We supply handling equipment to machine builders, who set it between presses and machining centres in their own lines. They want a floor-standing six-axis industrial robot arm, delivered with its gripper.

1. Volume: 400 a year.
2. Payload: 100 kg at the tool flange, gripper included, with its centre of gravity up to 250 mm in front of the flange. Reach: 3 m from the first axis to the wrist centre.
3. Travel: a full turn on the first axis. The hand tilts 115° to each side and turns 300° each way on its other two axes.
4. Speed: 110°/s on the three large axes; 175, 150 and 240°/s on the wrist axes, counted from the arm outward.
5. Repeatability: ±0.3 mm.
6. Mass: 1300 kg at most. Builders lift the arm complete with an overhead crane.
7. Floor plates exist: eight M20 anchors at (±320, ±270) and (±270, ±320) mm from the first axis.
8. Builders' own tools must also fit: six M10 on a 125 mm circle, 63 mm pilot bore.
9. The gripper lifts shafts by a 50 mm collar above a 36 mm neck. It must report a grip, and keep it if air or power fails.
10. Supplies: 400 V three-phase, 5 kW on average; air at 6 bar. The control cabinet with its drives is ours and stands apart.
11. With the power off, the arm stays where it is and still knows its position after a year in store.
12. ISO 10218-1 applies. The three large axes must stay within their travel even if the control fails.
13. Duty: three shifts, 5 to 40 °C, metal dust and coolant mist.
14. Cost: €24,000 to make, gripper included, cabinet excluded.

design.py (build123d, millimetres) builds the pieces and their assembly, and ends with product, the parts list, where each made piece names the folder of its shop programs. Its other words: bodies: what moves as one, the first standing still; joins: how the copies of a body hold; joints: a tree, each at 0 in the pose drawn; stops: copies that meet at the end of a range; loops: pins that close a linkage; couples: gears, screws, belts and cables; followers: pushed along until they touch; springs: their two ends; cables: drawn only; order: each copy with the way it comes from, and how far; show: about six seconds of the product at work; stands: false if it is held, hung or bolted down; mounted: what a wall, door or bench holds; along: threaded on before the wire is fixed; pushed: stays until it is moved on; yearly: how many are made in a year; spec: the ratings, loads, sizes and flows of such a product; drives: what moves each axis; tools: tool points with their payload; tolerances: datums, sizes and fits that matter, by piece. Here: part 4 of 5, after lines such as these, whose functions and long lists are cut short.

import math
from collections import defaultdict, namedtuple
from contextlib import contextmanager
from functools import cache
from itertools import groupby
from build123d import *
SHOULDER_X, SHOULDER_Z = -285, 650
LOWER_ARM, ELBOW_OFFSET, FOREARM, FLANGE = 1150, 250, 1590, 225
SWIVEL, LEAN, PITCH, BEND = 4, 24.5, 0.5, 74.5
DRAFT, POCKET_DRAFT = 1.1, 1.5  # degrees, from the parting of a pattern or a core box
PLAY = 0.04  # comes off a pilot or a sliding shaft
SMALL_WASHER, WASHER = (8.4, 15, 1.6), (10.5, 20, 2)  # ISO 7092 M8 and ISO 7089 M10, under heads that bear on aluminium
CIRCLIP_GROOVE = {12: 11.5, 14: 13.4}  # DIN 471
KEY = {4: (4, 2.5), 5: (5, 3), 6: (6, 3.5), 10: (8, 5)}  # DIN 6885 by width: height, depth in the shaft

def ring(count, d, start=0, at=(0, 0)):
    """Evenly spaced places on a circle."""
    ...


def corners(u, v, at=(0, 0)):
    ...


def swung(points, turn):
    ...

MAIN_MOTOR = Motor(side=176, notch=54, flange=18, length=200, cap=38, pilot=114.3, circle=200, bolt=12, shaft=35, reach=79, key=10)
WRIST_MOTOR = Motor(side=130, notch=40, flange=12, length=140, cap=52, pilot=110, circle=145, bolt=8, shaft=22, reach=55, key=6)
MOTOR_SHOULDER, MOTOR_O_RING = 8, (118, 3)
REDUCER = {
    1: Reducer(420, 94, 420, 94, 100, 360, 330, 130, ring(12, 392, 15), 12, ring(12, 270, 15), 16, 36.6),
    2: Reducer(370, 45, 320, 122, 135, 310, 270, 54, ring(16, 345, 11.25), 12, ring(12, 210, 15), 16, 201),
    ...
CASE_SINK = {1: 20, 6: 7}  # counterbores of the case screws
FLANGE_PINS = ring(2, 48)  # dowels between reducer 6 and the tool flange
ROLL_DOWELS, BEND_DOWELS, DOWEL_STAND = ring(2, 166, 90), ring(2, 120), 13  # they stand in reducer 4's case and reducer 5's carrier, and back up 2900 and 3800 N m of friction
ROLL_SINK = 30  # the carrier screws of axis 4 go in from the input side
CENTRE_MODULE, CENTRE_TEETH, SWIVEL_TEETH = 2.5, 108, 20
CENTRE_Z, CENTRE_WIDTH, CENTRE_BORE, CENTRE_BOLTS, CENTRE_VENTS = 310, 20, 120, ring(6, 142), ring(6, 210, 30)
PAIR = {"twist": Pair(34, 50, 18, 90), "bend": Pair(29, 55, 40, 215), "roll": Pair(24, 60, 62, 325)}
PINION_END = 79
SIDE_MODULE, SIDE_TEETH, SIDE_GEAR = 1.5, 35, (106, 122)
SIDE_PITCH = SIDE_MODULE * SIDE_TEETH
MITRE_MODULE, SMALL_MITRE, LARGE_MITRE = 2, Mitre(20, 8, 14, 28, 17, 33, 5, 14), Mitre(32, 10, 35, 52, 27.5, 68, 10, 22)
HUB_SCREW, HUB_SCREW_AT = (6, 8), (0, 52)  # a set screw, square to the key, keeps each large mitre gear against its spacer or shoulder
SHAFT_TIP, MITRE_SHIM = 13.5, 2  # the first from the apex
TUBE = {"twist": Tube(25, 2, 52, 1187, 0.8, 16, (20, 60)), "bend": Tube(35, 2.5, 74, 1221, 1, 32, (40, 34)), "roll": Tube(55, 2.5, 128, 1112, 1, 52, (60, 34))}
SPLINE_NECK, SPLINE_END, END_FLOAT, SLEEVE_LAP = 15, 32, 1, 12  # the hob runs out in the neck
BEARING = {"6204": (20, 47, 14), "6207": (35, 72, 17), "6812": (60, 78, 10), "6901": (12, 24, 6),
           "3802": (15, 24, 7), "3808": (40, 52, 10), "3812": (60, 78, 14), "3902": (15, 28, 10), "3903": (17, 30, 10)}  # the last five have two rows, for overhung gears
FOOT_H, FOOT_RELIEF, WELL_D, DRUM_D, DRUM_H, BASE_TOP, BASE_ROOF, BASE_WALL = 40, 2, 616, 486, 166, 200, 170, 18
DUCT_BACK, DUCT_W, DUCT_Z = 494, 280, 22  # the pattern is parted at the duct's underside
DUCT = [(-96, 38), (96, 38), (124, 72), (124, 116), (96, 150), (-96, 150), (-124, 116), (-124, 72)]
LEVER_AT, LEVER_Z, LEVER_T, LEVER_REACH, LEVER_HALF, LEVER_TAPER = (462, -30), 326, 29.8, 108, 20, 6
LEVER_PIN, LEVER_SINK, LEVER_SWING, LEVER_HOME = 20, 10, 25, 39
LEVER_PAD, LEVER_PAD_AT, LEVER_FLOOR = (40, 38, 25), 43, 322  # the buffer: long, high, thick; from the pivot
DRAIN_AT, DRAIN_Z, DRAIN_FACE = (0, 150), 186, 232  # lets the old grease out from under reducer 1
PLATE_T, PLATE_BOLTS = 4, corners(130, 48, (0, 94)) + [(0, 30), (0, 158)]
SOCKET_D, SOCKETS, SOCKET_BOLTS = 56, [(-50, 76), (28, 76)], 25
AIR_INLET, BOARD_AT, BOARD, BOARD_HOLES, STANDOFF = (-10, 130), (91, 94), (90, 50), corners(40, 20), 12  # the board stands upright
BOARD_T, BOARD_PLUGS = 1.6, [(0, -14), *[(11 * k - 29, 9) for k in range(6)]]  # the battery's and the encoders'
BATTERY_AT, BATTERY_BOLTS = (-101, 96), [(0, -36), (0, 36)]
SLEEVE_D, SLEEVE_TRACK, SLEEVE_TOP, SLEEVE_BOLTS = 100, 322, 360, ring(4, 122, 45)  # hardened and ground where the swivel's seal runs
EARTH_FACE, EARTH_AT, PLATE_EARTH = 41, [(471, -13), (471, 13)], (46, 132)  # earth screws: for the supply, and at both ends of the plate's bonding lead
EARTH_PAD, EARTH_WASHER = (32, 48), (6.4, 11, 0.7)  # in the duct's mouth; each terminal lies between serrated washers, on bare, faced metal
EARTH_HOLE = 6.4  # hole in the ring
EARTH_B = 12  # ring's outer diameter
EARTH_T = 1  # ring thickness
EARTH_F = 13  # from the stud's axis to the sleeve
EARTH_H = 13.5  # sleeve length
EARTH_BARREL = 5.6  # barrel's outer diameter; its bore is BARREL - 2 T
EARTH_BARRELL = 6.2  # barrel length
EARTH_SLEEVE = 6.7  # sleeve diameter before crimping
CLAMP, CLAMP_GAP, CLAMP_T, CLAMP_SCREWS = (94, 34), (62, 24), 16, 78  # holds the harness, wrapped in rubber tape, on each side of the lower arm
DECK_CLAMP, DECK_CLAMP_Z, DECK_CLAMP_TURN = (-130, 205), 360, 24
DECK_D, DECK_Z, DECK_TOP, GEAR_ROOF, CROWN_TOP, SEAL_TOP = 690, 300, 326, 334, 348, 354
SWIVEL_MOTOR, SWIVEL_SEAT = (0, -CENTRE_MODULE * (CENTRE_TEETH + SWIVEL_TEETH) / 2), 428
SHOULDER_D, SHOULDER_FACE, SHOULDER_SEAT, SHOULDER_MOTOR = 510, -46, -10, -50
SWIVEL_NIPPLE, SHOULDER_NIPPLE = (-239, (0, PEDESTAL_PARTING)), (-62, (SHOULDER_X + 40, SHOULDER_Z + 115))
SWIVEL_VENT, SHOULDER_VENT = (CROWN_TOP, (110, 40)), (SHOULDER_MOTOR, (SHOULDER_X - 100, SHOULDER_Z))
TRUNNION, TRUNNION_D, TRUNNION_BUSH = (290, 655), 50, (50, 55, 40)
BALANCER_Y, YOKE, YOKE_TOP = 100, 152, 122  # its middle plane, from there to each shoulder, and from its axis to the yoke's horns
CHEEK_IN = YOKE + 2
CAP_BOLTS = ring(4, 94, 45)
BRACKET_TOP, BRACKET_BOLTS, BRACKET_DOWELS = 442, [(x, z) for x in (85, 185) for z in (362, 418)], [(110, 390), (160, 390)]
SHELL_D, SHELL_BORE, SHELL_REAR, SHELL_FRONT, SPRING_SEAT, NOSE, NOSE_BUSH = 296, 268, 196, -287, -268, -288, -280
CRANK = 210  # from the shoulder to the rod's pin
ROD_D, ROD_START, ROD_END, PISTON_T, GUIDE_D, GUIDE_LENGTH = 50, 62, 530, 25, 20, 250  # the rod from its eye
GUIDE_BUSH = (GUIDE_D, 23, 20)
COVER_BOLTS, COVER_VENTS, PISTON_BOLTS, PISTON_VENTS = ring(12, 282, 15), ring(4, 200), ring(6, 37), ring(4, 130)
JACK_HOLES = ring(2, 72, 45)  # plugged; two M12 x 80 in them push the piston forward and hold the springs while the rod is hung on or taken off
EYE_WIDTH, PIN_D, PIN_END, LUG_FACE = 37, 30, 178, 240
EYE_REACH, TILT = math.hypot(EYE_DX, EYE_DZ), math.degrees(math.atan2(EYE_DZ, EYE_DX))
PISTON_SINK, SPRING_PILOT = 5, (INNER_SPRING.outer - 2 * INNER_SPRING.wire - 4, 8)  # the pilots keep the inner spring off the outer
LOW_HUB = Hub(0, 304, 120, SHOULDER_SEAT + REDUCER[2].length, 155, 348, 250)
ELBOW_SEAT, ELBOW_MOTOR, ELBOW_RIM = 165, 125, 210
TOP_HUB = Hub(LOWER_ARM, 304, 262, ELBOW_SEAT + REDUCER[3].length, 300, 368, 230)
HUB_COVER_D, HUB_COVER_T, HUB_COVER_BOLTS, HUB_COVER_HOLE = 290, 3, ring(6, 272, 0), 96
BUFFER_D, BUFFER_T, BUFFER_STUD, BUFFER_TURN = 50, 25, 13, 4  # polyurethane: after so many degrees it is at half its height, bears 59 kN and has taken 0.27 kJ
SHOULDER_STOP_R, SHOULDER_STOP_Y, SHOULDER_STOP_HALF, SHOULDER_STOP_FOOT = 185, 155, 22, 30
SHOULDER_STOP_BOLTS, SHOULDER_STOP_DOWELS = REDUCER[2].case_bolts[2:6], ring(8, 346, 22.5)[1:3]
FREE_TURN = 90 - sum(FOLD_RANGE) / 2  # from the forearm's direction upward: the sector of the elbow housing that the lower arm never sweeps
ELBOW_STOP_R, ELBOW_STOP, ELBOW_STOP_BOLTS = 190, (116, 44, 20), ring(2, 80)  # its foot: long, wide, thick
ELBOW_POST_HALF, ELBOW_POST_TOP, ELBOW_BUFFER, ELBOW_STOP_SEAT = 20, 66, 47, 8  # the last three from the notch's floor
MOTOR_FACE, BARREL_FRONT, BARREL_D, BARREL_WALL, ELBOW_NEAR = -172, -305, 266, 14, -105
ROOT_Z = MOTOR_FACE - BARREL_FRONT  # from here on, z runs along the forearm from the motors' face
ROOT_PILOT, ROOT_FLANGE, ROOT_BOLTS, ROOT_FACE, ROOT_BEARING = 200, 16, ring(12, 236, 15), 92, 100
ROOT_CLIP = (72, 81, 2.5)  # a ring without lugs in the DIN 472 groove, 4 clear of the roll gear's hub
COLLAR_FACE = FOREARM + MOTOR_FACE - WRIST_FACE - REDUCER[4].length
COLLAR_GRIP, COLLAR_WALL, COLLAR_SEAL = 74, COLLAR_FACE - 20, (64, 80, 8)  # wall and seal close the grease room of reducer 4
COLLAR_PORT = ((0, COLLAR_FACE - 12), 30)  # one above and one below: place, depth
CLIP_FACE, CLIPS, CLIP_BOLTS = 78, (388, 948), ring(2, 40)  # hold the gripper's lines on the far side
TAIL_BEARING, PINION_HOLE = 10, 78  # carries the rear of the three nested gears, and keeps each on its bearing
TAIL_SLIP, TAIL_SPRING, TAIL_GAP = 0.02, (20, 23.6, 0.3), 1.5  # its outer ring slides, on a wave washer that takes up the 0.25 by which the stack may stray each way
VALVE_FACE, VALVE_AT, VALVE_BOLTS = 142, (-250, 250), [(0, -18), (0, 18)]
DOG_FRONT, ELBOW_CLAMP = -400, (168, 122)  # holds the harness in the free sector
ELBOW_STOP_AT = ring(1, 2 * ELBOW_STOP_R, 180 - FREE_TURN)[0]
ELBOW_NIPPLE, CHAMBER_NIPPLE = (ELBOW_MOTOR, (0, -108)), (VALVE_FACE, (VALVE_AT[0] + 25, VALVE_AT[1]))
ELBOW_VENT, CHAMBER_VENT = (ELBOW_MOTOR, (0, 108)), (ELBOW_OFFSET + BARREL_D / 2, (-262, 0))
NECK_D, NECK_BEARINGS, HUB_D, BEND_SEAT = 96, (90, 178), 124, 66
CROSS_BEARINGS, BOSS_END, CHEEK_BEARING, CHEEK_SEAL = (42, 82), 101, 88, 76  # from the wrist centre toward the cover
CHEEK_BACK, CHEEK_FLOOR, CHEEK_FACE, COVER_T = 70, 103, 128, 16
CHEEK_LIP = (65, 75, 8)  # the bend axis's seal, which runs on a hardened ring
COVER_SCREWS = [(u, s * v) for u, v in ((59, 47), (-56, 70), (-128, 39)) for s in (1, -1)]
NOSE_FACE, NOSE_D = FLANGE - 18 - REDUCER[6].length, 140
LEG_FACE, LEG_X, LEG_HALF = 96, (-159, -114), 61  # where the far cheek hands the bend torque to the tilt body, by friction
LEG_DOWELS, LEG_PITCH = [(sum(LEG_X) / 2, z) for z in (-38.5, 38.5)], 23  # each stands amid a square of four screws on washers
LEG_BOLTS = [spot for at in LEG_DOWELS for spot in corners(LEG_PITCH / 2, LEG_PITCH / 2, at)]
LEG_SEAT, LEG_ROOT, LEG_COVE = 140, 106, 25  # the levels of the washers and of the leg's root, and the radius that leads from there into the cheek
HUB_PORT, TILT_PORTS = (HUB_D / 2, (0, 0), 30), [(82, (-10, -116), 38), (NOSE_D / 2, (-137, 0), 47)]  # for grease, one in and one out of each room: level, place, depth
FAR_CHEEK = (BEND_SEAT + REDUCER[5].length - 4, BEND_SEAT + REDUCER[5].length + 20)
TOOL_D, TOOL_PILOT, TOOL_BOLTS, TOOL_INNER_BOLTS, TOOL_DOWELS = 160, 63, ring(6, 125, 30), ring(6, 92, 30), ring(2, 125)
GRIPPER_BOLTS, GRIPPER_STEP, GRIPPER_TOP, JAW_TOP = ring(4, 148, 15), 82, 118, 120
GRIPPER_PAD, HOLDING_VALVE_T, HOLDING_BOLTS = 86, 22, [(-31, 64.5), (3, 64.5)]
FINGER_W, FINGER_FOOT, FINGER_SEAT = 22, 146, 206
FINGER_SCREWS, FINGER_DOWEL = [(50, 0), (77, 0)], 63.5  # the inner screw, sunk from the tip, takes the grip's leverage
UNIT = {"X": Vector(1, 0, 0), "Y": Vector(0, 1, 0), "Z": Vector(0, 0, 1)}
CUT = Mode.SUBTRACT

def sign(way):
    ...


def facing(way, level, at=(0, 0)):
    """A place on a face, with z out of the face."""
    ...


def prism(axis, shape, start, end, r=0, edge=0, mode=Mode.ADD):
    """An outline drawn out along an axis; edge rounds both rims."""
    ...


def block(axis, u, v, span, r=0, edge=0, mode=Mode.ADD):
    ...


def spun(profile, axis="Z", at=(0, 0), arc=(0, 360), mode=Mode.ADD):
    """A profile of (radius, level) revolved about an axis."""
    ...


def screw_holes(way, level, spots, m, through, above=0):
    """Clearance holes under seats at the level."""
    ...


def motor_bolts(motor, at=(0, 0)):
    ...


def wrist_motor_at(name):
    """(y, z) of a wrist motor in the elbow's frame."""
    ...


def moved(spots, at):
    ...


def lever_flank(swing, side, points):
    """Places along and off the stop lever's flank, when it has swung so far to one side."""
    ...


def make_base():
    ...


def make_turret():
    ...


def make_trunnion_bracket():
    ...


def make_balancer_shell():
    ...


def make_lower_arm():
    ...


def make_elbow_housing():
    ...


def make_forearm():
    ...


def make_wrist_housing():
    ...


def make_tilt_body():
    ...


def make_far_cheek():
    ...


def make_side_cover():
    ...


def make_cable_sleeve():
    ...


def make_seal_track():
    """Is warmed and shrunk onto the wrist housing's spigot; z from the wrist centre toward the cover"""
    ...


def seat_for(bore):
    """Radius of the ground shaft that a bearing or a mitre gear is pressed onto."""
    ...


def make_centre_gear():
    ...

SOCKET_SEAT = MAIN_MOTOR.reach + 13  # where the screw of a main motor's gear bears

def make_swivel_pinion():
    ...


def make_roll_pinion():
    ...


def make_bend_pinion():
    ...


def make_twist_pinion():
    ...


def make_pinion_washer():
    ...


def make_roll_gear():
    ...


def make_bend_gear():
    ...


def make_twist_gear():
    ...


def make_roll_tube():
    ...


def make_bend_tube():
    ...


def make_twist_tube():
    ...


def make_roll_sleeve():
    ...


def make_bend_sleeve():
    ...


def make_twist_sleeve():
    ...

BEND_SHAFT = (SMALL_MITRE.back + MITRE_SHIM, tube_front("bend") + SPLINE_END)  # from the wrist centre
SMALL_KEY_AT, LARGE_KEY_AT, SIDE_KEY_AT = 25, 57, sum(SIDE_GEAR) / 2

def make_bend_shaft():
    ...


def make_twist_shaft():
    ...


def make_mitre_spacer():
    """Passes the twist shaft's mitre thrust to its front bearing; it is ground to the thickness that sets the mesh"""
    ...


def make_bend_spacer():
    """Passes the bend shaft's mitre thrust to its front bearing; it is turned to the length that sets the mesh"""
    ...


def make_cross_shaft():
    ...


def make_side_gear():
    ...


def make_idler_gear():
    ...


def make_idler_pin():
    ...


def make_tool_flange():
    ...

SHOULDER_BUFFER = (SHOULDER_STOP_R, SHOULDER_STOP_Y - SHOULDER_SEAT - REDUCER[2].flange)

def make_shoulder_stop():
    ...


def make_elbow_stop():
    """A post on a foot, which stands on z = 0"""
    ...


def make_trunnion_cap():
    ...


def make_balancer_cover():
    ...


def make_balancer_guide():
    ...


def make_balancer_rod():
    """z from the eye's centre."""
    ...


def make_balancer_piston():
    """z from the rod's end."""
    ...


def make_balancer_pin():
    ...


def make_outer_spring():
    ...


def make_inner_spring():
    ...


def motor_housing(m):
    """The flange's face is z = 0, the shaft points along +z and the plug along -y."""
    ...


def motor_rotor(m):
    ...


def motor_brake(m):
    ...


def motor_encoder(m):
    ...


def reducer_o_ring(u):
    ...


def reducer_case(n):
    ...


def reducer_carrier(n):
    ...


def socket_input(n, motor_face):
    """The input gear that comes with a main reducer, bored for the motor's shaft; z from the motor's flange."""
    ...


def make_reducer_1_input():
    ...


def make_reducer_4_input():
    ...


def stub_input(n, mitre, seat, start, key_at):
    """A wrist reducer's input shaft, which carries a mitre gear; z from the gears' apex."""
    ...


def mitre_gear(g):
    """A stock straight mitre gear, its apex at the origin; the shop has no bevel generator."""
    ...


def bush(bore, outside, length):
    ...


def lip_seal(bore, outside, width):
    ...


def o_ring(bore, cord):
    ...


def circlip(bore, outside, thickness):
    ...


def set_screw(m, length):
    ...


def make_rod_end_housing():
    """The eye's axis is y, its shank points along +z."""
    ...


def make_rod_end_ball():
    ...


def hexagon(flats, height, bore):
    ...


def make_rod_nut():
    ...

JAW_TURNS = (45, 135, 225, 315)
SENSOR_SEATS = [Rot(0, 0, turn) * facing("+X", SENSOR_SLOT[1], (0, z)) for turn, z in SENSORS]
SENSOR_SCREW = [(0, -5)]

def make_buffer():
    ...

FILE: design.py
def make_grease_nipple():
    with BuildPart() as p:
        spun([(1, -5.5), (2.4, -5.5), (3, -4.9), (3, 3), (2.45, 4.4), (2.45, 5.8), (3.25, 6.8), (3.25, 7.9), (1.6, 10.5), (1, 10.5)])
        hexagon(7, 3, 4)
    return p.part


def make_duct_grommet():
    """Grips the harness and shuts the duct"""
    with BuildPart() as p:
        prism("X", DUCT, 226, 250, r=10)
        block("X", (-34, 34), (66, 112), (225, 251), r=10, mode=CUT)
    return p.part


def make_hub_grommet():
    r, t = HUB_COVER_HOLE / 2, HUB_COVER_T
    with BuildPart() as p:
        spun([(r - 8, -3, 2), (r + 0.5, -3), (r + 2, 0), (r, 0), (r, t), (r + 6, t), (r + 6, t + 4, 2), (r - 8, t + 4, 2)])
    return p.part


def make_battery():
    with BuildPart() as p:
        block("Z", (-18, 18), (-42, 42), (0, 4), r=4)
        block("Z", (-17, 17), (-28, 28), (2, 20), r=3, edge=2)
        screw_holes("+Z", 4, BATTERY_BOLTS, 4, 4)
    return p.part


def make_earth_terminal():
    with BuildPart() as terminal:
        with BuildSketch():
            Circle(EARTH_B / 2)
            with Locations((EARTH_F / 2 - 0.1, 0)):
                Rectangle(EARTH_F - 0.2, 0.85 * EARTH_BARREL)  # the neck, which runs into the barrel
            Circle(EARTH_HOLE / 2, mode=Mode.SUBTRACT)
        extrude(amount=EARTH_T)
        with BuildSketch(Plane.YZ.offset(EARTH_F - 0.8)):
            with Locations((0, EARTH_BARREL / 2)):
                Circle(EARTH_BARREL / 2)
                Circle(EARTH_BARREL / 2 - EARTH_T, mode=Mode.SUBTRACT)
        extrude(amount=EARTH_BARRELL)
    return terminal.part


def make_earth_sleeve():
    with BuildPart() as sleeve:
        with BuildSketch(Plane.YZ.offset(EARTH_F)):
            with Locations((0, EARTH_BARREL / 2)):
                Circle(EARTH_SLEEVE / 2)
                Circle(EARTH_BARREL / 2 + 0.03, mode=Mode.SUBTRACT)
        extrude(amount=EARTH_H)
        fillet(sleeve.edges().filter_by(GeomType.CIRCLE).group_by(Axis.X)[-1].sort_by(SortBy.RADIUS)[-1], 0.2)
    return sleeve.part


def make_standoff():
    with BuildPart() as p:
        hexagon(5.5, STANDOFF, 3)
    return p.part


def make_air_valve():
    with BuildPart() as p:
        block("Z", (-14, 14), (-32, 32), (0, 18), r=1)
        block("Z", (-11, 11), (30, 62), (0.5, 22), r=2)
        screw_holes("+Z", 18, VALVE_BOLTS, 4, 18)
    return p.part


# ================================================================ frames of the links
BASE = Location()
TURRET = Rot(0, 0, SWIVEL)
ARM = TURRET * Pos(SHOULDER_X, 0, SHOULDER_Z) * Rot(0, LEAN, 0)
ELBOW = ARM * Pos(0, 0, LOWER_ARM) * Rot(0, PITCH - LEAN, 0)
FORE = ELBOW * Pos(MOTOR_FACE, 0, ELBOW_OFFSET) * Rot(0, -90, 0)
WRIST = ELBOW * Pos(-FOREARM, 0, ELBOW_OFFSET)
NECK = WRIST * Rot(0, 90, 0)
TILTED = WRIST * Rot(0, -BEND, 0)
TOOL = TILTED * Pos(-FLANGE, 0, 0) * Rot(0, -90, 0)
BALANCER = TURRET * Pos(TRUNNION[0], BALANCER_Y, TRUNNION[1]) * Rot(0, 90 - TILT, 0)
ROD = BALANCER * Pos(0, 0, -EYE_REACH)
PLATE = facing("+X", DUCT_BACK)
SEAT = {1: TURRET * facing("-Z", DECK_Z), 2: TURRET * facing("+Y", SHOULDER_SEAT, (SHOULDER_X, SHOULDER_Z)), 3: ELBOW * facing("+Y", ELBOW_SEAT),
        4: FORE * Pos(0, 0, COLLAR_FACE), 5: WRIST * facing("+Y", BEND_SEAT), 6: TILTED * facing("-X", -NOSE_FACE)}
CARRIER = {1: facing("-Z", DECK_Z), 2: ARM * facing("+Y", SHOULDER_SEAT), 3: ARM * facing("+Y", ELBOW_SEAT, (0, LOWER_ARM)),
           4: SEAT[4], 5: TILTED * facing("+Y", BEND_SEAT), 6: TOOL * Pos(0, 0, NOSE_FACE - FLANGE)}
MOTOR = {"swivel": TURRET * facing("-Z", SWIVEL_SEAT, SWIVEL_MOTOR) * Rot(0, 0, 180), "shoulder": TURRET * facing("+Y", SHOULDER_MOTOR, (SHOULDER_X, SHOULDER_Z)) * Rot(0, 0, 180),
         "elbow": ELBOW * facing("+Y", ELBOW_MOTOR) * Rot(0, 0, 180),
         **{name: ELBOW * facing("-X", MOTOR_FACE, wrist_motor_at(name)) * Rot(0, 0, 90 if name == "twist" else -90) for name in PAIR}}


def point(frame, x=0, y=0, z=0):
    return [round(v, 3) for v in (frame * Pos(x, y, z)).position]


def heading(frame, x, y, z):
    return [round(v, 6) for v in ((frame * Pos(x, y, z)).position - frame.position).normalized()]


def meshed(frame, count, mate, mate_count):
    """The frame of a gear, turned about its z until its teeth fall into its mate's gaps."""
    def bearing_of(a, b):
        v = (a.inverse() * b * Pos(0, 0, 100)).position
        return math.degrees(math.atan2(v.Y, v.X))
    return frame * Rot(0, 0, bearing_of(frame, mate) - (180 - mate_count * bearing_of(mate, frame)) / count)


CENTRE = TURRET * Pos(0, 0, CENTRE_Z + CENTRE_WIDTH) * Rot(180, 0, 0)
SHAFT = {"swivel": meshed(MOTOR["swivel"], SWIVEL_TEETH, CENTRE, CENTRE_TEETH), "shoulder": MOTOR["shoulder"], "elbow": MOTOR["elbow"],
         **{name: meshed(MOTOR[name], pair.pinion, FORE, pair.gear) for name, pair in PAIR.items()}}
NECK_SHAFT = NECK * Rot(0, 0, 180)
BEND_INPUT = meshed(WRIST * facing("+Y", 0), LARGE_MITRE.teeth, NECK_SHAFT, LARGE_MITRE.teeth)
FIRST_CROSS = meshed(WRIST * facing("-Y", 0), SMALL_MITRE.teeth, NECK_SHAFT, SMALL_MITRE.teeth)
IDLER = meshed(TILTED * facing("-Y", 0, (-SIDE_PITCH, 0)), SIDE_TEETH, FIRST_CROSS, SIDE_TEETH)
SECOND_CROSS = meshed(TILTED * facing("-Y", 0, (-2 * SIDE_PITCH, 0)), SIDE_TEETH, IDLER, SIDE_TEETH)
TWIST_INPUT = meshed(TILTED * facing("-X", -2 * SIDE_PITCH), SMALL_MITRE.teeth, SECOND_CROSS, SMALL_MITRE.teeth)

# ================================================================ every copy, in the order of assembly
PLACES, BODIES, JOINS = defaultdict(list), defaultdict(list), []
BODIES["base"] = []


def put(name, body, *places):
    first = len(PLACES[name])
    PLACES[name] += places
    copies = [f"{name}-{first + k + 1}" for k in range(len(places))]
    BODIES[body] += copies
    return copies


def step(copies, frame, way, travel):
    return {"put": copies, "from": heading(frame, *(UNIT[way[1]] * sign(way))), "travel": travel}


def first(copies):
    return {"put": copies}


def group(name, steps, frame, way, travel):
    return [{"group": name, "steps": steps}, step(["@" + name], frame, way, travel)]


def screws(m, length, body, frame, way, level, spots):
    return step(put(f"Screw M{m}x{length}", body, *[frame * facing(way, level, at) for at in spots]), frame, way, length + 2)


def plug(body, frame, way, level, at):
    return step(put("Grease plug", body, frame * facing(way, level - sign(way) * 0.5, at)), frame, way, 10)


def plug_pair(body, frame, level, at, _):
    return [plug(body, frame, way, sign(way) * level, at) for way in ("+Z", "-Z")]


def joined(copies, other, how="press"):
    JOINS.extend([copy, other, how] for copy in copies)
    return copies


def bearing(name, frame, z, shaft, housing):
    """shaft and housing: (body, copy)."""
    inner = joined(put(f"Bearing {name} inner ring", shaft[0], frame * Pos(0, 0, z)), shaft[1])
    return inner + joined(put(f"Bearing {name} outer ring", housing[0], frame * Pos(0, 0, z)), housing[1])


def key(width, length, body, frame, d, z, shaft):
    return step(joined(put(f"Key {width}x{length}", body, frame * Pos(d / 2 - KEY[width][1], 0, z)), shaft), frame, "+X", 8)


def hub_key(g, body, frame, z, shaft):
    return key(g.key, g.key_length, body, frame, g.bore, z, shaft)


def reducer(n, case, carrier, shaft, frame):
    return put(f"Reducer {n} case", case, SEAT[n]) + put(f"Reducer {n} carrier", carrier, CARRIER[n]) + put(f"Reducer {n} input", shaft, frame)


def reducer_seal(n, body):
    return step(put(f"Reducer {n} O-ring", body, SEAT[n] * Pos(0, 0, 0.4 * reducer_o_ring(REDUCER[n])[1])), SEAT[n], "-Z", 12)


def case_screws(n, length, body):
    u = REDUCER[n]
    return screws(u.case_m, length, body, SEAT[n], "+Z", u.flange - CASE_SINK.get(n, 0), u.case_bolts)


def motor(name, body, pinion=None, length=0):
    """The steps that fit a motor with its O-ring and pinion."""
    m, kind, frame, rotor = (*((WRIST_MOTOR, "Wrist") if name in PAIR else (MAIN_MOTOR, "Main")), MOTOR[name], name + " rotor")
    parts = [copy for part in ("housing", "brake", "encoder") for copy in put(f"{kind} motor {part}", body, frame)] + put(f"{kind} motor rotor", rotor, SHAFT[name])
    steps = [first(parts), step(put("Motor O-ring", body, frame * Pos(0, 0, -1.2)), frame, "+Z", 90)]
    if pinion:
        steps.append(step(put(pinion, rotor, SHAFT[name]), frame, "+Z", m.reach))
        if name in PAIR:
            steps.append(step(put("Pinion washer", rotor, SHAFT[name] * Pos(0, 0, PINION_END)), frame, "+Z", 10))
        steps.append(screws(8, length, rotor, frame, "+Z", PINION_END + 4 if name in PAIR else SOCKET_SEAT, [(0, 0)]))
    return [*group(name + " motor", steps, frame, "-Z", 130), screws(m.bolt, 25 if name in PAIR else 35, body, frame, "-Z", -m.flange, motor_bolts(m))]


def mitre(g, body, frame, shaft):
    """The steps that press a mitre gear over its key, up to its shoulder or spacer; the small one gets a circlip, the large one a set screw."""
    if g is SMALL_MITRE:
        return [step(joined(put("Small mitre gear", body, frame), shaft), frame, "-Z", 25), step(joined(put("Circlip 14", body, frame * Pos(0, 0, g.front - 1.05)), shaft, "snap"), frame, "-Z", 10)]
    return [step(joined(put("Large mitre gear", body, frame), shaft), frame, "-Z", 45),
            step(put("Hub screw", body, frame * facing("+Y", seat_for(g.bore) + HUB_SCREW[1], HUB_SCREW_AT)), frame, "+Y", 12)]


def cross_shaft(name, body, frame, housing):
    """A cross shaft with its mitre gear, bearings and keys."""
    shaft = put("Cross shaft", body, frame)
    steps = [first(shaft), step(bearing("6204", frame, CROSS_BEARINGS[0], (body, shaft[0]), housing), frame, "-Z", 45),
             step(bearing("6204", frame, CROSS_BEARINGS[1], (body, shaft[0]), housing), frame, "+Z", 45),
             *[hub_key(SMALL_MITRE, body, frame, z, shaft[0]) for z in (SMALL_KEY_AT, SIDE_KEY_AT)],
             *mitre(SMALL_MITRE, body, frame, shaft[0])]
    clip = put("Circlip 47", housing[0], frame * Pos(0, 0, CROSS_BEARINGS[1] + BEARING["6204"][2] + 0.05))
    return [*group(name, steps, frame, "+Z", 120), step(joined(clip, housing[1], "snap"), frame, "+Z", 35)]


def drive_shaft(name):
    """A tube, welded to its two sleeves between centres and trued, goes onto its spline in the wrist."""
    tube, body = TUBE[name], name + " tube"
    middle = put(f"{name.capitalize()} tube", body, FORE)
    ends = (FORE * Pos(0, 0, tube.start + END_FLOAT), FORE * Pos(0, 0, tube.end - END_FLOAT) * Rot(180, 0, 0))
    sleeves = [step(joined(put(f"{name.capitalize()} sleeve", body, end), middle[0], "weld"), end, "-Z", SLEEVE_LAP + 5) for end in ends]
    return group(name + " drive shaft", [first(middle), *sleeves], FORE, "-Z", 1200)


def drive_gear(name):
    """A forearm gear is pressed into its bearing, whose inner ring stands on a tube that reaches up through the gears before it."""
    return step(put(f"{name.capitalize()} gear", name + " tube", FORE), FORE, "-Z", TUBE[name].start + SPLINE_END - 30)


def beside_forearm(name, way, level, spot, back):
    """Laid beside the forearm, then pushed along it."""
    place, aside = FORE * facing(way, level, spot), (-1, 0) if spot[0] < -60 else spot  # the lowest come from below, past the horn
    return {"put": put(name, "elbow", place), "path": [[back * v for v in heading(place, 0, 0, 1)], [60 * v for v in heading(FORE, *aside, 0)]]}


def earth_screw(seat):
    """A ring terminal between serrated washers, under a screw that holds nothing else."""
    return [step(put("Contact washer", "base", seat * Pos(0, 0, -EARTH_WASHER[2])), seat, "+Z", 20), step(put("Earth terminal", "base", seat) + put("Earth sleeve", "base", seat), seat, "+Z", 20),
            step(put("Contact washer", "base", seat * Pos(0, 0, EARTH_T)), seat, "+Z", 20), screws(6, 12, "base", seat, "+Z", EARTH_T + EARTH_WASHER[2], [(0, 0)])]


def buffers(body, frame, half, at):
    """One on each side of a stop."""
    return [step(put("Buffer", body, frame * facing(way, sign(way) * half, at)), frame, way, BUFFER_STUD + 2) for way in ("+X", "-X")]


NEAR, FAR = BALANCER_Y - CHEEK_IN, BALANCER_Y + CHEEK_IN
ORDER = [first(put("Base", "base", BASE)), step(put("Drain plug", "base", facing("+Y", DRAIN_FACE - 0.5, (0, DRAIN_Z))), BASE, "+Y", 14)]

ORDER += group("turret", [
    first(put("Turret", "turret", TURRET)), plug("turret", TURRET, "+Z", *SWIVEL_VENT), plug("turret", TURRET, "-Y", *SHOULDER_VENT),
    step(joined(put("Trunnion bush", "turret", TURRET * facing("-Y", NEAR, TRUNNION)), "Turret-1"), TURRET, "-Y", 50),
    step(joined(put("Sleeve seal", "turret", TURRET * facing("-Z", GEAR_ROOF + 12)), "Turret-1"), TURRET, "-Z", 55),
    *group("reducer 1", [
        first(reducer(1, "turret", "base", "centre gear", SEAT[1])),
        reducer_seal(1, "turret"),
        step(put("Centre gear", "centre gear", TURRET * Pos(0, 0, CENTRE_Z)), TURRET, "+Z", 20),
        screws(8, 20, "centre gear", TURRET, "+Z", CENTRE_Z + CENTRE_WIDTH - 9, CENTRE_BOLTS)], TURRET, "-Z", 50),
    case_screws(1, 100, "turret")], BASE, "+Z", 20)
ORDER += [
    screws(16, 55, "base", BASE, "-Z", BASE_ROOF, REDUCER[1].out_bolts),
    step(put("Cable sleeve", "base", BASE), BASE, "-Z", 370),
    screws(6, 20, "base", BASE, "-Z", BASE_ROOF - 8, SLEEVE_BOLTS)]

ORDER += group("reducer 2", [first(reducer(2, "turret", "lower arm", "shoulder rotor", SHAFT["shoulder"])), reducer_seal(2, "turret")], TURRET, "+Y", 45)
SHOULDER_STOP = SEAT[2] * Pos(0, 0, REDUCER[2].flange)
ORDER += [screws(12, 70, "turret", SEAT[2], "+Z", REDUCER[2].flange, [at for at in REDUCER[2].case_bolts if at not in SHOULDER_STOP_BOLTS]),
          step(joined(put("Dowel 12x36", "turret", *[SHOULDER_STOP * Pos(*at, -18) for at in SHOULDER_STOP_DOWELS]), "Reducer 2 case-1"), TURRET, "+Y", 25),
          step(put("Shoulder stop", "turret", SHOULDER_STOP), TURRET, "+Y", 100),
          screws(12, 100, "turret", SHOULDER_STOP, "+Z", SHOULDER_STOP_FOOT, SHOULDER_STOP_BOLTS),
          *buffers("turret", SHOULDER_STOP, SHOULDER_STOP_HALF, SHOULDER_BUFFER)]
ORDER += [*motor("shoulder", "turret"), screws(8, 30, "shoulder rotor", MOTOR["shoulder"], "+Z", SOCKET_SEAT, [(0, 0)]),
          *motor("swivel", "turret", "Swivel pinion", 30)]

SPRING_AT = BALANCER * Pos(0, 0, SPRING_SEAT)
ORDER += group("balancer", [
    first(put("Balancer shell", "balancer", BALANCER)),
    step(joined(put("Trunnion bush", "balancer", BALANCER * Pos(0, 0, NOSE_BUSH)), "Balancer shell-1"), BALANCER, "-Z", 55),
    step(put("Outer spring", "balancer", SPRING_AT) + put("Inner spring", "balancer", SPRING_AT), BALANCER, "+Z", 490),
    *group("piston", [
        first(put("Balancer piston", "rod", ROD * Pos(0, 0, ROD_END))),
        step(joined(put("Guide bush", "rod", ROD * Pos(0, 0, ROD_END)), "Balancer piston-1"), ROD, "+Z", 25),
        step(put("Balancer rod", "rod", ROD), ROD, "-Z", 20),
        screws(6, 25, "rod", ROD, "+Z", ROD_END + PISTON_T - PISTON_SINK - 8, PISTON_BOLTS)], ROD, "+Z", 560),
    *group("rod end", [
        first(put("Rod end housing", "rod", ROD) + put("Rod end ball", "lower arm", ROD)),
        step(put("Rod nut", "rod", ROD * Pos(0, 0, ROD_START - 15)), ROD, "+Z", 70)], ROD, "-Z", 55),
    step(put("Balancer pin", "lower arm", ARM * facing("+Y", 0, (CRANK, 0))), ARM, "-Y", 105),
    *group("balancer cover", [
        first(put("Balancer cover", "balancer", BALANCER)),
        step(put("Balancer guide", "balancer", BALANCER), BALANCER, "-Z", 10),
        step(put("Jack plug", "balancer", *[BALANCER * Pos(*at, SHELL_REAR + 11.5) for at in JACK_HOLES]), BALANCER, "+Z", 15),
        screws(10, 30, "balancer", BALANCER, "+Z", SHELL_REAR + 12, [(0, 0)])], BALANCER, "+Z", 260),
    screws(6, 25, "balancer", BALANCER, "+Z", SHELL_REAR + 6, COVER_BOLTS)], TURRET, "+Y", 50)
ORDER += [step(joined(put("Dowel 12x36", "turret", *[TURRET * facing("+Y", FAR - 18, at) for at in BRACKET_DOWELS]), "Turret-1"), TURRET, "+Y", 25)]
ORDER += group("bracket", [
    first(put("Trunnion bracket", "turret", TURRET)),
    step(joined(put("Trunnion bush", "turret", TURRET * facing("+Y", FAR, TRUNNION)), "Trunnion bracket-1"), TURRET, "+Y", 50)], TURRET, "+Y", 50)
ORDER += [screws(16, 50, "turret", TURRET, "+Y", FAR + 25, BRACKET_BOLTS)]
for side, face in (("-Y", NEAR - TRUNNION_BUSH[2]), ("+Y", FAR + TRUNNION_BUSH[2])):
    CAP = TURRET * facing(side, face, TRUNNION)
    ORDER += [step(put("Trunnion cap", "turret", CAP), CAP, "+Z", 10), screws(6, 16, "turret", CAP, "+Z", 5.5, CAP_BOLTS)]

ORDER += [step(put("Lower arm", "lower arm", ARM), ARM, "+Y", 70),
          screws(16, 55, "lower arm", ARM, "+Y", LOW_HUB.floor, REDUCER[2].out_bolts),
          screws(16, 80, "lower arm", ARM, "+Y", LUG_FACE - 3, [(CRANK, 0)])]

ELBOW_BLOCK = ELBOW * facing("+Y", ELBOW_RIM - ELBOW_STOP[2], ELBOW_STOP_AT) * Rot(0, 0, FREE_TURN - 90)
ORDER += group("elbow", [
    first(put("Elbow housing", "elbow", ELBOW)), plug("elbow", ELBOW, "-Y", *ELBOW_VENT), plug("elbow", ELBOW, "+Z", *CHAMBER_VENT),
    *group("reducer 3", [first(reducer(3, "elbow", "lower arm", "elbow rotor", SHAFT["elbow"])), reducer_seal(3, "elbow")], ELBOW, "+Y", 85),
    case_screws(3, 55, "elbow"),
    step(put("Elbow stop", "elbow", ELBOW_BLOCK), ELBOW, "+Y", 30),
    screws(12, 35, "elbow", ELBOW_BLOCK, "+Z", ELBOW_STOP_SEAT, ELBOW_STOP_BOLTS),
    *buffers("elbow", ELBOW_BLOCK, ELBOW_POST_HALF, (0, ELBOW_BUFFER)),
    *motor("elbow", "elbow"), screws(8, 30, "elbow rotor", MOTOR["elbow"], "+Z", SOCKET_SEAT, [(0, 0)])], ELBOW, "-Y", 20)
ORDER += [screws(16, 55, "lower arm", ARM, "+Y", TOP_HUB.floor, moved(REDUCER[3].out_bolts, (0, LOWER_ARM)))]

HOUSING, TILT_BODY = ("wrist", "Wrist housing-1"), ("tilt", "Tilt body-1")
ON_BEND_SHAFT, ON_TWIST_SHAFT = ("bend shaft", "Bend shaft-1"), ("twist shaft", "Twist shaft-1")
WRIST_STEPS = [
    first(put("Wrist housing", "wrist", WRIST)), *plug_pair("wrist", WRIST, *HUB_PORT),
    step(joined(put("Seal track", "wrist", WRIST * facing("-Y", 0)), "Wrist housing-1"), WRIST, "-Y", 35),
    *cross_shaft("first cross shaft", "first cross shaft", FIRST_CROSS, HOUSING),
    *group("neck shafts", [
        first(put("Bend shaft", "bend shaft", NECK_SHAFT)),
        step(bearing("6207", NECK, NECK_BEARINGS[0], ON_BEND_SHAFT, HOUSING), NECK, "-Z", 75),
        step(bearing("6207", NECK, NECK_BEARINGS[1], ON_BEND_SHAFT, HOUSING), NECK, "+Z", 55),
        step(put("Bend spacer", "bend shaft", NECK_SHAFT), NECK, "-Z", 60),
        hub_key(LARGE_MITRE, "bend shaft", NECK_SHAFT, LARGE_KEY_AT, "Bend shaft-1"),
        *mitre(LARGE_MITRE, "bend shaft", NECK_SHAFT, "Bend shaft-1"),
        step(put("Twist shaft", "twist shaft", NECK_SHAFT), NECK, "+Z", 220),
        step(bearing("3902", NECK, BEND_SHAFT[0], ON_TWIST_SHAFT, ON_BEND_SHAFT), NECK, "-Z", 35),
        step(bearing("3802", NECK, BEND_SHAFT[1] - BEARING["3802"][2], ON_TWIST_SHAFT, ON_BEND_SHAFT), NECK, "+Z", 40),
        step(put("Mitre spacer", "twist shaft", NECK_SHAFT * Pos(0, 0, SMALL_MITRE.back)), NECK, "-Z", 30),
        hub_key(SMALL_MITRE, "twist shaft", NECK_SHAFT, SMALL_KEY_AT, "Twist shaft-1"),
        *mitre(SMALL_MITRE, "twist shaft", NECK_SHAFT, "Twist shaft-1")], NECK, "+Z", 200),
    *group("reducer 5", [
        first(reducer(5, "wrist", "tilt", "bend input", BEND_INPUT)),
        step(joined(put("Dowel 10x30", "tilt", *[CARRIER[5] * facing("-Z", REDUCER[5].length + DOWEL_STAND, at) for at in BEND_DOWELS]), "Reducer 5 carrier-1"), TILTED, "+Y", 25),
        reducer_seal(5, "wrist"),
        *mitre(LARGE_MITRE, "bend input", BEND_INPUT, "Reducer 5 input-1")], WRIST, "+Y", 50),
    case_screws(5, 30, "wrist"),
    *group("tilt body", [
        first(put("Tilt body", "tilt", TILTED)), *[each for port in TILT_PORTS for each in plug_pair("tilt", TILTED, *port)],
        step(joined(put("Cheek seal", "tilt", TILTED * facing("-Y", -CHEEK_SEAL)), "Tilt body-1"), TILTED, "-Y", 60),
        step(bearing("6812", TILTED * facing("-Y", 0), CHEEK_BEARING, HOUSING, TILT_BODY), TILTED, "-Y", 45),
        step(joined(put("Idler pin", "tilt", IDLER), "Tilt body-1"), TILTED, "-Y", 50),
        *cross_shaft("second cross shaft", "second cross shaft", SECOND_CROSS, TILT_BODY)], TILTED, "-Y", 70),
    step(joined(put("Dowel 12x36", "tilt", *[TILTED * facing("+Y", LEG_FACE - 18, at) for at in LEG_DOWELS]), "Tilt body-1"), TILTED, "+Y", 25),
    step(put("Far cheek", "tilt", TILTED), TILTED, "+Y", 60),
    step(put("Washer M10", "tilt", *[TILTED * facing("-Y", FAR_CHEEK[1], at) for at in REDUCER[5].out_bolts]), TILTED, "+Y", 10),
    screws(10, 35, "tilt", TILTED, "+Y", FAR_CHEEK[1], REDUCER[5].out_bolts),
    step(put("Washer M10", "tilt", *[TILTED * facing("+Y", LEG_SEAT, at) for at in LEG_BOLTS]), TILTED, "+Y", 15),
    screws(10, 70, "tilt", TILTED, "+Y", LEG_SEAT + WASHER[2], LEG_BOLTS),
    step(put("Side gear", "side gear", FIRST_CROSS) + put("Side gear", "second cross shaft", SECOND_CROSS), TILTED, "-Y", 25),
    *[step(joined(put("Circlip 14", body, frame * Pos(0, 0, SIDE_GEAR[1] + 0.05)), f"Cross shaft-{k + 1}", "snap"), TILTED, "-Y", 15)
      for k, (body, frame) in enumerate((("first cross shaft", FIRST_CROSS), ("second cross shaft", SECOND_CROSS)))],
    *group("idler", [
        first(put("Idler gear", "idler", IDLER)),
        *[step([*joined(put("Bearing 6901 inner ring", "tilt", IDLER * Pos(0, 0, z)), "Idler pin-1"), *joined(put("Bearing 6901 outer ring", "idler", IDLER * Pos(0, 0, z)), "Idler gear-1")], IDLER, side, 15)
          for z, side in ((SIDE_GEAR[0], "-Z"), (SIDE_GEAR[1] - BEARING["6901"][2], "+Z"))]], TILTED, "-Y", 25),
    step(joined(put("Circlip 12", "tilt", IDLER * Pos(0, 0, SIDE_GEAR[1] + 0.05)), "Idler pin-1", "snap"), TILTED, "-Y", 15),
    step(put("Side cover", "tilt", TILTED), TILTED, "-Y", 10),
    screws(6, 20, "tilt", TILTED, "-Y", -CHEEK_FACE - 5, COVER_SCREWS),
    *group("reducer 6", [
        first(reducer(6, "tilt", "flange", "twist input", TWIST_INPUT)), reducer_seal(6, "tilt"),
        *mitre(SMALL_MITRE, "twist input", TWIST_INPUT, "Reducer 6 input-1")], TILTED, "-X", 50),
    case_screws(6, 50, "tilt"),
    step(joined(put("Dowel 8x20", "flange", *[TOOL * facing("+Z", -28.5, at) for at in FLANGE_PINS]), "Reducer 6 carrier-1"), TOOL, "+Z", 15),
    step(put("Tool flange", "flange", TOOL), TOOL, "+Z", 15),
    screws(8, 20, "flange", TOOL, "+Z", -9, REDUCER[6].out_bolts),
    *group("reducer 4", [
        first(reducer(4, "elbow", "wrist", "roll tube", SEAT[4])), reducer_seal(4, "elbow"),
        step(joined(put("Dowel 10x30", "elbow", *[SEAT[4] * Pos(*at, -DOWEL_STAND) for at in ROLL_DOWELS]), "Reducer 4 case-1"), FORE, "-Z", 25)], FORE, "-Z", 70),
    screws(8, 45, "wrist", SEAT[4], "-Z", REDUCER[4].length - ROLL_SINK, REDUCER[4].out_bolts)]

# The wrist stands on its flange. The drive shafts go onto it one by one, in plain view, and the forearm is lowered over them.
ROOT, TAIL = ("elbow", "Forearm-1"), FORE * Pos(0, 0, TAIL_BEARING)
ORDER += [step(put("Wave washer", "elbow", TAIL * Pos(0, 0, -TAIL_GAP)), FORE, "+Z", 130)]
ORDER += group("upper arm", [
    *WRIST_STEPS, *drive_shaft("twist"), *drive_shaft("bend"), *drive_shaft("roll"),
    *group("forearm", [
        first(put("Forearm", "elbow", FORE)), *[plug("elbow", FORE, way, sign(way) * REDUCER[4].od / 2, COLLAR_PORT[0]) for way in ("+X", "-X")],
        step(joined(put("Collar seal", "elbow", FORE * Pos(0, 0, COLLAR_WALL - COLLAR_SEAL[2])), "Forearm-1"), FORE, "+Z", 35)], FORE, "-Z", 1100),
    *[beside_forearm(name, "-Z", COLLAR_FACE - COLLAR_GRIP - lift, spot, back) for spot in REDUCER[4].case_bolts for name, lift, back in (("Washer M8", 0, 20), ("Screw M8x90", SMALL_WASHER[2], 100))],
    step(joined(put("Root seal", "elbow", FORE * facing("-Z", ROOT_BEARING + BEARING["3812"][2] + 12)), "Forearm-1"), FORE, "-Z", 80),
    # The three gears are pressed together on the bench, the circlip loose on the roll gear's hub. Each is turned by its teeth until its spline has entered;
    # then pins through the roll gear press circlip and outer ring home, while a split cone closes the circlip.
    *group("forearm gears", [
        first(put("Roll gear", "roll tube", FORE)),
        step(joined(put("Circlip 78", "elbow", FORE * Pos(0, 0, ROOT_BEARING - 2.55)), "Forearm-1", "snap"), FORE, "+Z", 70),
        step(bearing("3812", FORE, ROOT_BEARING, ("roll tube", "Roll gear-1"), ROOT), FORE, "+Z", 70),
        step(bearing("3808", FORE, PAIR["roll"].z, ("bend tube", "Bend gear-1"), ("roll tube", "Roll gear-1")), FORE, "-Z", 25),
        drive_gear("bend"),
        step(bearing("3903", FORE, PAIR["bend"].z, ("twist tube", "Twist gear-1"), ("bend tube", "Bend gear-1")), FORE, "-Z", 12),
        drive_gear("twist"),
        step(joined(put("Bearing 6901 inner ring", "twist tube", TAIL), "Twist gear-1") + put("Bearing 6901 outer ring", "elbow", TAIL), FORE, "-Z", 12)], FORE, "-Z", 130)], FORE, "+Z", 130)
for spot in ROOT_BOLTS:
    ORDER += [beside_forearm("Washer M10", "+Z", ROOT_Z + ROOT_FLANGE, spot, 20), beside_forearm("Screw M10x40", "+Z", ROOT_Z + ROOT_FLANGE + WASHER[2], spot, 42)]
for axis_name in ("roll", "bend", "twist"):
    ORDER += motor(axis_name, "elbow", f"{axis_name.capitalize()} pinion", 45)

JAWS = [TOOL * Rot(0, 0, turn) for turn in JAW_TURNS]
GRIPPER_STEPS = [first(put("Gripper body", "flange", TOOL) + put("Gripper piston", "gripper piston", TOOL) + [put("Gripper jaw", f"jaw {k + 1}", jaw)[0] for k, jaw in enumerate(JAWS)])]
for seat in SENSOR_SEATS:
    GRIPPER_STEPS += [step(put("Jaw sensor", "flange", TOOL * seat), TOOL, "-Z", 45), step(put("Sensor screw", "flange", TOOL * seat * Pos(*SENSOR_SCREW[0])), TOOL * seat, "+Z", 25)]
ORDER += [step(joined(put("Dowel 10x20", "flange", TOOL * facing("+Z", -10, TOOL_DOWELS[0])), "Tool flange-1"), TOOL, "+Z", 15),
          step(put("Gripper plate", "flange", TOOL), TOOL, "+Z", 15),
          screws(10, 30, "flange", TOOL, "+Z", 18, TOOL_BOLTS),
          *group("gripper", GRIPPER_STEPS, TOOL, "+Z", 10),
          screws(8, 70, "flange", TOOL, "+Z", GRIPPER_TOP - 18, GRIPPER_BOLTS),
          step(put("Holding valve", "flange", TOOL), TOOL, "+Y", 30),
          screws(4, 30, "flange", TOOL, "+Y", GRIPPER_PAD + HOLDING_VALVE_T, HOLDING_BOLTS)]
for k, jaw in enumerate(JAWS):
    ORDER += [step(joined(put("Dowel 8x20", f"jaw {k + 1}", jaw * Pos(FINGER_DOWEL, 0, JAW_TOP - 10)), f"Gripper jaw-{k + 1}"), TOOL, "+Z", 15),
              step(put("Finger", f"jaw {k + 1}", jaw * Rot(90, 0, 0)), TOOL, "+Z", 15),
              {**screws(8, 100, f"jaw {k + 1}", jaw, "+Z", FINGER_SEAT, FINGER_SCREWS[:1]), "travel": 200},
              screws(8, 40, f"jaw {k + 1}", jaw, "+Z", FINGER_FOOT, FINGER_SCREWS[1:])]

VALVE = ELBOW * facing("+Y", VALVE_FACE, VALVE_AT)
ORDER += [step(put("Air valve", "elbow", VALVE), VALVE, "+Z", 10), screws(4, 25, "elbow", VALVE, "+Z", 18, VALVE_BOLTS)]
for CLIP in [FORE * facing("+Y", CLIP_FACE, (0, z)) for z in CLIPS]:
    ORDER += [step(put("Hose clip", "elbow", CLIP), CLIP, "+Z", 10), screws(4, 20, "elbow", CLIP, "+Z", 12, CLIP_BOLTS)]
for link, link_frame, side, port in (("turret", TURRET, "-Y", SWIVEL_NIPPLE), ("turret", TURRET, "-Y", SHOULDER_NIPPLE), ("elbow", ELBOW, "-Y", ELBOW_NIPPLE), ("elbow", ELBOW, "+Y", CHAMBER_NIPPLE)):
    ORDER += [step(put("Grease nipple", link, link_frame * facing(side, *port)), link_frame, side, 80)]
for link, CLAMP_AT in (("turret", TURRET * facing("+Z", DECK_CLAMP_Z, DECK_CLAMP) * Rot(0, 0, DECK_CLAMP_TURN)), ("elbow", ELBOW * facing("-X", DOG_FRONT - 2, ELBOW_CLAMP) * Rot(0, 0, 90))):
    ORDER += [step(put("Harness clamp", link, CLAMP_AT * Rot(90, 0, 0)), CLAMP_AT, "+Z", 10), screws(6, 45, link, CLAMP_AT, "+Z", CLAMP[1], ring(2, CLAMP_SCREWS))]
for hub in (LOW_HUB, TOP_HUB):
    LID = ARM * facing("+Y", hub.far, (0, hub.z))
    ORDER += [step(put("Hub cover", "lower arm", LID), LID, "+Z", 10), screws(6, 16, "lower arm", LID, "+Z", HUB_COVER_T, HUB_COVER_BOLTS),
              step(joined(put("Hub grommet", "lower arm", LID), f"Hub cover-{len(PLACES['Hub cover'])}", "snap"), LID, "+Z", 10)]

INSIDE = PLATE * facing("-Z", 0, BOARD_AT) * Rot(0, 0, 90)
ORDER += [step(joined(put("Duct grommet", "base", BASE), "Base-1"), BASE, "-X", 80)]
LEVER = facing("+Z", LEVER_Z, LEVER_AT)
for side in (-1, 1):
    PAD = Pos(*lever_flank(LEVER_SWING, side, [(LEVER_PAD_AT, LEVER_PAD[2])])[0], LEVER_FLOOR) * Rot(0, 0, 90 - side * (90 + LEVER_SWING - LEVER_TAPER)) * Rot(-POCKET_DRAFT, 0, 0)
    ORDER += [step(joined(put("Lever buffer", "base", PAD), "Base-1", "glue"), BASE, "+Z", 60)]
ORDER += [step(put("Stop lever", "stop lever", LEVER), BASE, "+Z", 60), step(put("Lever pin", "base", LEVER * Pos(0, 0, -LEVER_SINK)), BASE, "+Z", 85)]
EARTHS = [seat * Rot(0, 0, 180) for seat in (*[facing("+Z", EARTH_FACE + EARTH_WASHER[2], at) for at in EARTH_AT], PLATE * facing("-Z", -EARTH_WASHER[2], PLATE_EARTH))]
ORDER += earth_screw(EARTHS[0]) + earth_screw(EARTHS[1])
ORDER += group("connector plate", [
    first(put("Connector plate", "base", PLATE)), *earth_screw(EARTHS[2]),
    step(put("Power socket", "base", PLATE * facing("+Z", PLATE_T, SOCKETS[0])) + put("Signal socket", "base", PLATE * facing("+Z", PLATE_T, SOCKETS[1])), PLATE, "+Z", 30),
    screws(4, 8, "base", PLATE, "+Z", PLATE_T + 4, [at for middle in SOCKETS for at in corners(SOCKET_BOLTS, SOCKET_BOLTS, middle)]),
    step(put("Air inlet", "base", PLATE * facing("+Z", PLATE_T, AIR_INLET)), PLATE, "+Z", 30),
    step(put("Inlet nut", "base", PLATE * facing("-Z", 0, AIR_INLET)), PLATE, "-Z", 30),
    step(put("Battery", "base", PLATE * facing("-Z", 0, BATTERY_AT)), PLATE, "-Z", 10),
    screws(4, 8, "base", PLATE, "-Z", -4, moved(BATTERY_BOLTS, BATTERY_AT)),
    step(put("Standoff", "base", *[INSIDE * Pos(*at) for at in BOARD_HOLES]), PLATE, "-Z", 10),
    screws(3, 8, "base", PLATE, "+Z", PLATE_T, moved(swung(BOARD_HOLES, 90), BOARD_AT)),
    step(put("Battery board", "base", INSIDE * Pos(0, 0, STANDOFF)), PLATE, "-Z", 10),
    screws(3, 6, "base", INSIDE, "+Z", STANDOFF + BOARD_T, BOARD_HOLES)], BASE, "+X", 40)
ORDER += [screws(6, 16, "base", PLATE, "+Z", PLATE_T, PLATE_BOLTS)]


def copies(name, piece):
    return [place * piece for place in PLACES[name]]


if __name__ == "__main__":
    assembly = Compound(children=[
        *copies("Base", make_base()),  # Base
        *copies("Drain plug", set_screw(10, 10)),  # Drain plug
        *copies("Turret", make_turret()),  # Turret
        *copies("Grease plug", set_screw(6, 8)),  # Grease plug
        *copies("Trunnion bush", bush(*TRUNNION_BUSH)),  # Trunnion bush
        *copies("Sleeve seal", lip_seal(SLEEVE_D - PLAY, 120, 12)),  # Sleeve seal
        *copies("Reducer 1 case", reducer_case(1)),  # Reducer 1 case
        *copies("Reducer 1 carrier", reducer_carrier(1)),  # Reducer 1 carrier
        *copies("Reducer 1 input", make_reducer_1_input()),  # Reducer 1 input
        *copies("Reducer 1 O-ring", o_ring(*reducer_o_ring(REDUCER[1]))),  # Reducer 1 O-ring
        *copies("Centre gear", make_centre_gear()),  # Centre gear
        *copies("Cable sleeve", make_cable_sleeve()),  # Cable sleeve
        *copies("Reducer 2 case", reducer_case(2)),  # Reducer 2 case
        *copies("Reducer 2 carrier", reducer_carrier(2)),  # Reducer 2 carrier
        *copies("Reducer 2 input", socket_input(2, SHOULDER_SEAT - SHOULDER_MOTOR)),  # Reducer 2 input
        *copies("Reducer 2 O-ring", o_ring(*reducer_o_ring(REDUCER[2]))),  # Reducer 2 O-ring
        *copies("Shoulder stop", make_shoulder_stop()),  # Shoulder stop
        *copies("Buffer", make_buffer()),  # Buffer
        *copies("Main motor housing", motor_housing(MAIN_MOTOR)),  # Main motor housing
        *copies("Main motor brake", motor_brake(MAIN_MOTOR)),  # Main motor brake
        *copies("Main motor encoder", motor_encoder(MAIN_MOTOR)),  # Main motor encoder
        *copies("Main motor rotor", motor_rotor(MAIN_MOTOR)),  # Main motor rotor
        *copies("Motor O-ring", o_ring(*MOTOR_O_RING)),  # Motor O-ring
        *copies("Swivel pinion", make_swivel_pinion()),  # Swivel pinion
        *copies("Balancer shell", make_balancer_shell()),  # Balancer shell
        *copies("Outer spring", make_outer_spring()),  # Outer spring

        *copies("Inner spring", make_inner_spring()),  # Inner spring
        *copies("Balancer piston", make_balancer_piston()),  # Balancer piston
        *copies("Guide bush", bush(*GUIDE_BUSH)),  # Guide bush
        *copies("Balancer rod", make_balancer_rod()),  # Balancer rod
        *copies("Rod end housing", make_rod_end_housing()),  # Rod end housing
        *copies("Rod end ball", make_rod_end_ball()),  # Rod end ball
        *copies("Rod nut", make_rod_nut()),  # Rod nut
        *copies("Balancer pin", make_balancer_pin()),  # Balancer pin
        *copies("Balancer cover", make_balancer_cover()),  # Balancer cover
        *copies("Balancer guide", make_balancer_guide()),  # Balancer guide
        *copies("Jack plug", set_screw(12, 12)),  # Jack plug
        *copies("Trunnion bracket", make_trunnion_bracket()),  # Trunnion bracket
        *copies("Trunnion cap", make_trunnion_cap()),  # Trunnion cap
        *copies("Lower arm", make_lower_arm()),  # Lower arm
        *copies("Elbow housing", make_elbow_housing()),  # Elbow housing
        *copies("Reducer 3 case", reducer_case(3)),  # Reducer 3 case
        *copies("Reducer 3 carrier", reducer_carrier(3)),  # Reducer 3 carrier
        *copies("Reducer 3 input", socket_input(3, ELBOW_SEAT - ELBOW_MOTOR)),  # Reducer 3 input
        *copies("Reducer 3 O-ring", o_ring(*reducer_o_ring(REDUCER[3]))),  # Reducer 3 O-ring
        *copies("Elbow stop", make_elbow_stop()),  # Elbow stop
        *copies("Roll gear", make_roll_gear()),  # Roll gear
        *copies("Bend gear", make_bend_gear()),  # Bend gear
        *copies("Twist gear", make_twist_gear()),  # Twist gear
        *copies("Forearm", make_forearm()),  # Forearm
        *copies("Collar seal", lip_seal(*COLLAR_SEAL)),  # Collar seal
        *copies("Circlip 78", circlip(*ROOT_CLIP)),  # Circlip 78
        *copies("Root seal", lip_seal(60, 72, 8)),  # Root seal
        *copies("Twist tube", make_twist_tube()),  # Twist tube
        *copies("Bend tube", make_bend_tube()),  # Bend tube
        *copies("Roll tube", make_roll_tube()),  # Roll tube
        *copies("Twist sleeve", make_twist_sleeve()),  # Twist sleeve
        *copies("Bend sleeve", make_bend_sleeve()),  # Bend sleeve
        *copies("Roll sleeve", make_roll_sleeve()),  # Roll sleeve
        *copies("Wrist motor housing", motor_housing(WRIST_MOTOR)),  # Wrist motor housing
        *copies("Wrist motor brake", motor_brake(WRIST_MOTOR)),  # Wrist motor brake
        *copies("Wrist motor encoder", motor_encoder(WRIST_MOTOR)),  # Wrist motor encoder
        *copies("Wrist motor rotor", motor_rotor(WRIST_MOTOR)),  # Wrist motor rotor
        *copies("Roll pinion", make_roll_pinion()),  # Roll pinion
        *copies("Pinion washer", make_pinion_washer()),  # Pinion washer
        *copies("Bend pinion", make_bend_pinion()),  # Bend pinion
        *copies("Twist pinion", make_twist_pinion()),  # Twist pinion
        *copies("Wrist housing", make_wrist_housing()),  # Wrist housing
        *copies("Cross shaft", make_cross_shaft()),  # Cross shaft
        *copies("Small mitre gear", mitre_gear(SMALL_MITRE)),  # Small mitre gear
        *copies("Circlip 14", circlip(CIRCLIP_GROOVE[14], 18, 1)),  # Circlip 14
        *copies("Circlip 47", circlip(41, 49.5, 1.75)),  # Circlip 47
        *copies("Bend shaft", make_bend_shaft()),  # Bend shaft
        *copies("Bend spacer", make_bend_spacer()),  # Bend spacer
        *copies("Large mitre gear", mitre_gear(LARGE_MITRE)),  # Large mitre gear
        *copies("Hub screw", set_screw(*HUB_SCREW)),  # Hub screw
        *copies("Twist shaft", make_twist_shaft()),  # Twist shaft
        *copies("Mitre spacer", make_mitre_spacer()),  # Mitre spacer
        *copies("Reducer 5 case", reducer_case(5)),  # Reducer 5 case
        *copies("Reducer 5 carrier", reducer_carrier(5)),  # Reducer 5 carrier
        *copies("Reducer 5 input", stub_input(5, LARGE_MITRE, BEND_SEAT, BEND_SHAFT[0], LARGE_KEY_AT)),  # Reducer 5 input
        *copies("Reducer 5 O-ring", o_ring(*reducer_o_ring(REDUCER[5]))),  # Reducer 5 O-ring
        *copies("Tilt body", make_tilt_body()),  # Tilt body
        *copies("Cheek seal", lip_seal(*CHEEK_LIP)),  # Cheek seal
        *copies("Seal track", make_seal_track()),  # Seal track
        *copies("Idler pin", make_idler_pin()),  # Idler pin
        *copies("Far cheek", make_far_cheek()),  # Far cheek
        *copies("Side gear", make_side_gear()),  # Side gear
        *copies("Idler gear", make_idler_gear()),  # Idler gear
        *copies("Circlip 12", circlip(CIRCLIP_GROOVE[12], 15.6, 1)),  # Circlip 12
        *copies("Side cover", make_side_cover()),  # Side cover
        *copies("Reducer 6 case", reducer_case(6)),  # Reducer 6 case
        *copies("Reducer 6 carrier", reducer_carrier(6)),  # Reducer 6 carrier
        *copies("Reducer 6 input", stub_input(6, SMALL_MITRE, NOSE_FACE - 2 * SIDE_PITCH, SHAFT_TIP, SMALL_KEY_AT)),  # Reducer 6 input
        *copies("Reducer 6 O-ring", o_ring(*reducer_o_ring(REDUCER[6]))),  # Reducer 6 O-ring
        *copies("Tool flange", make_tool_flange()),  # Tool flange
        *copies("Reducer 4 case", reducer_case(4)),  # Reducer 4 case
        *copies("Reducer 4 carrier", reducer_carrier(4)),  # Reducer 4 carrier
        *copies("Reducer 4 input", make_reducer_4_input()),  # Reducer 4 input
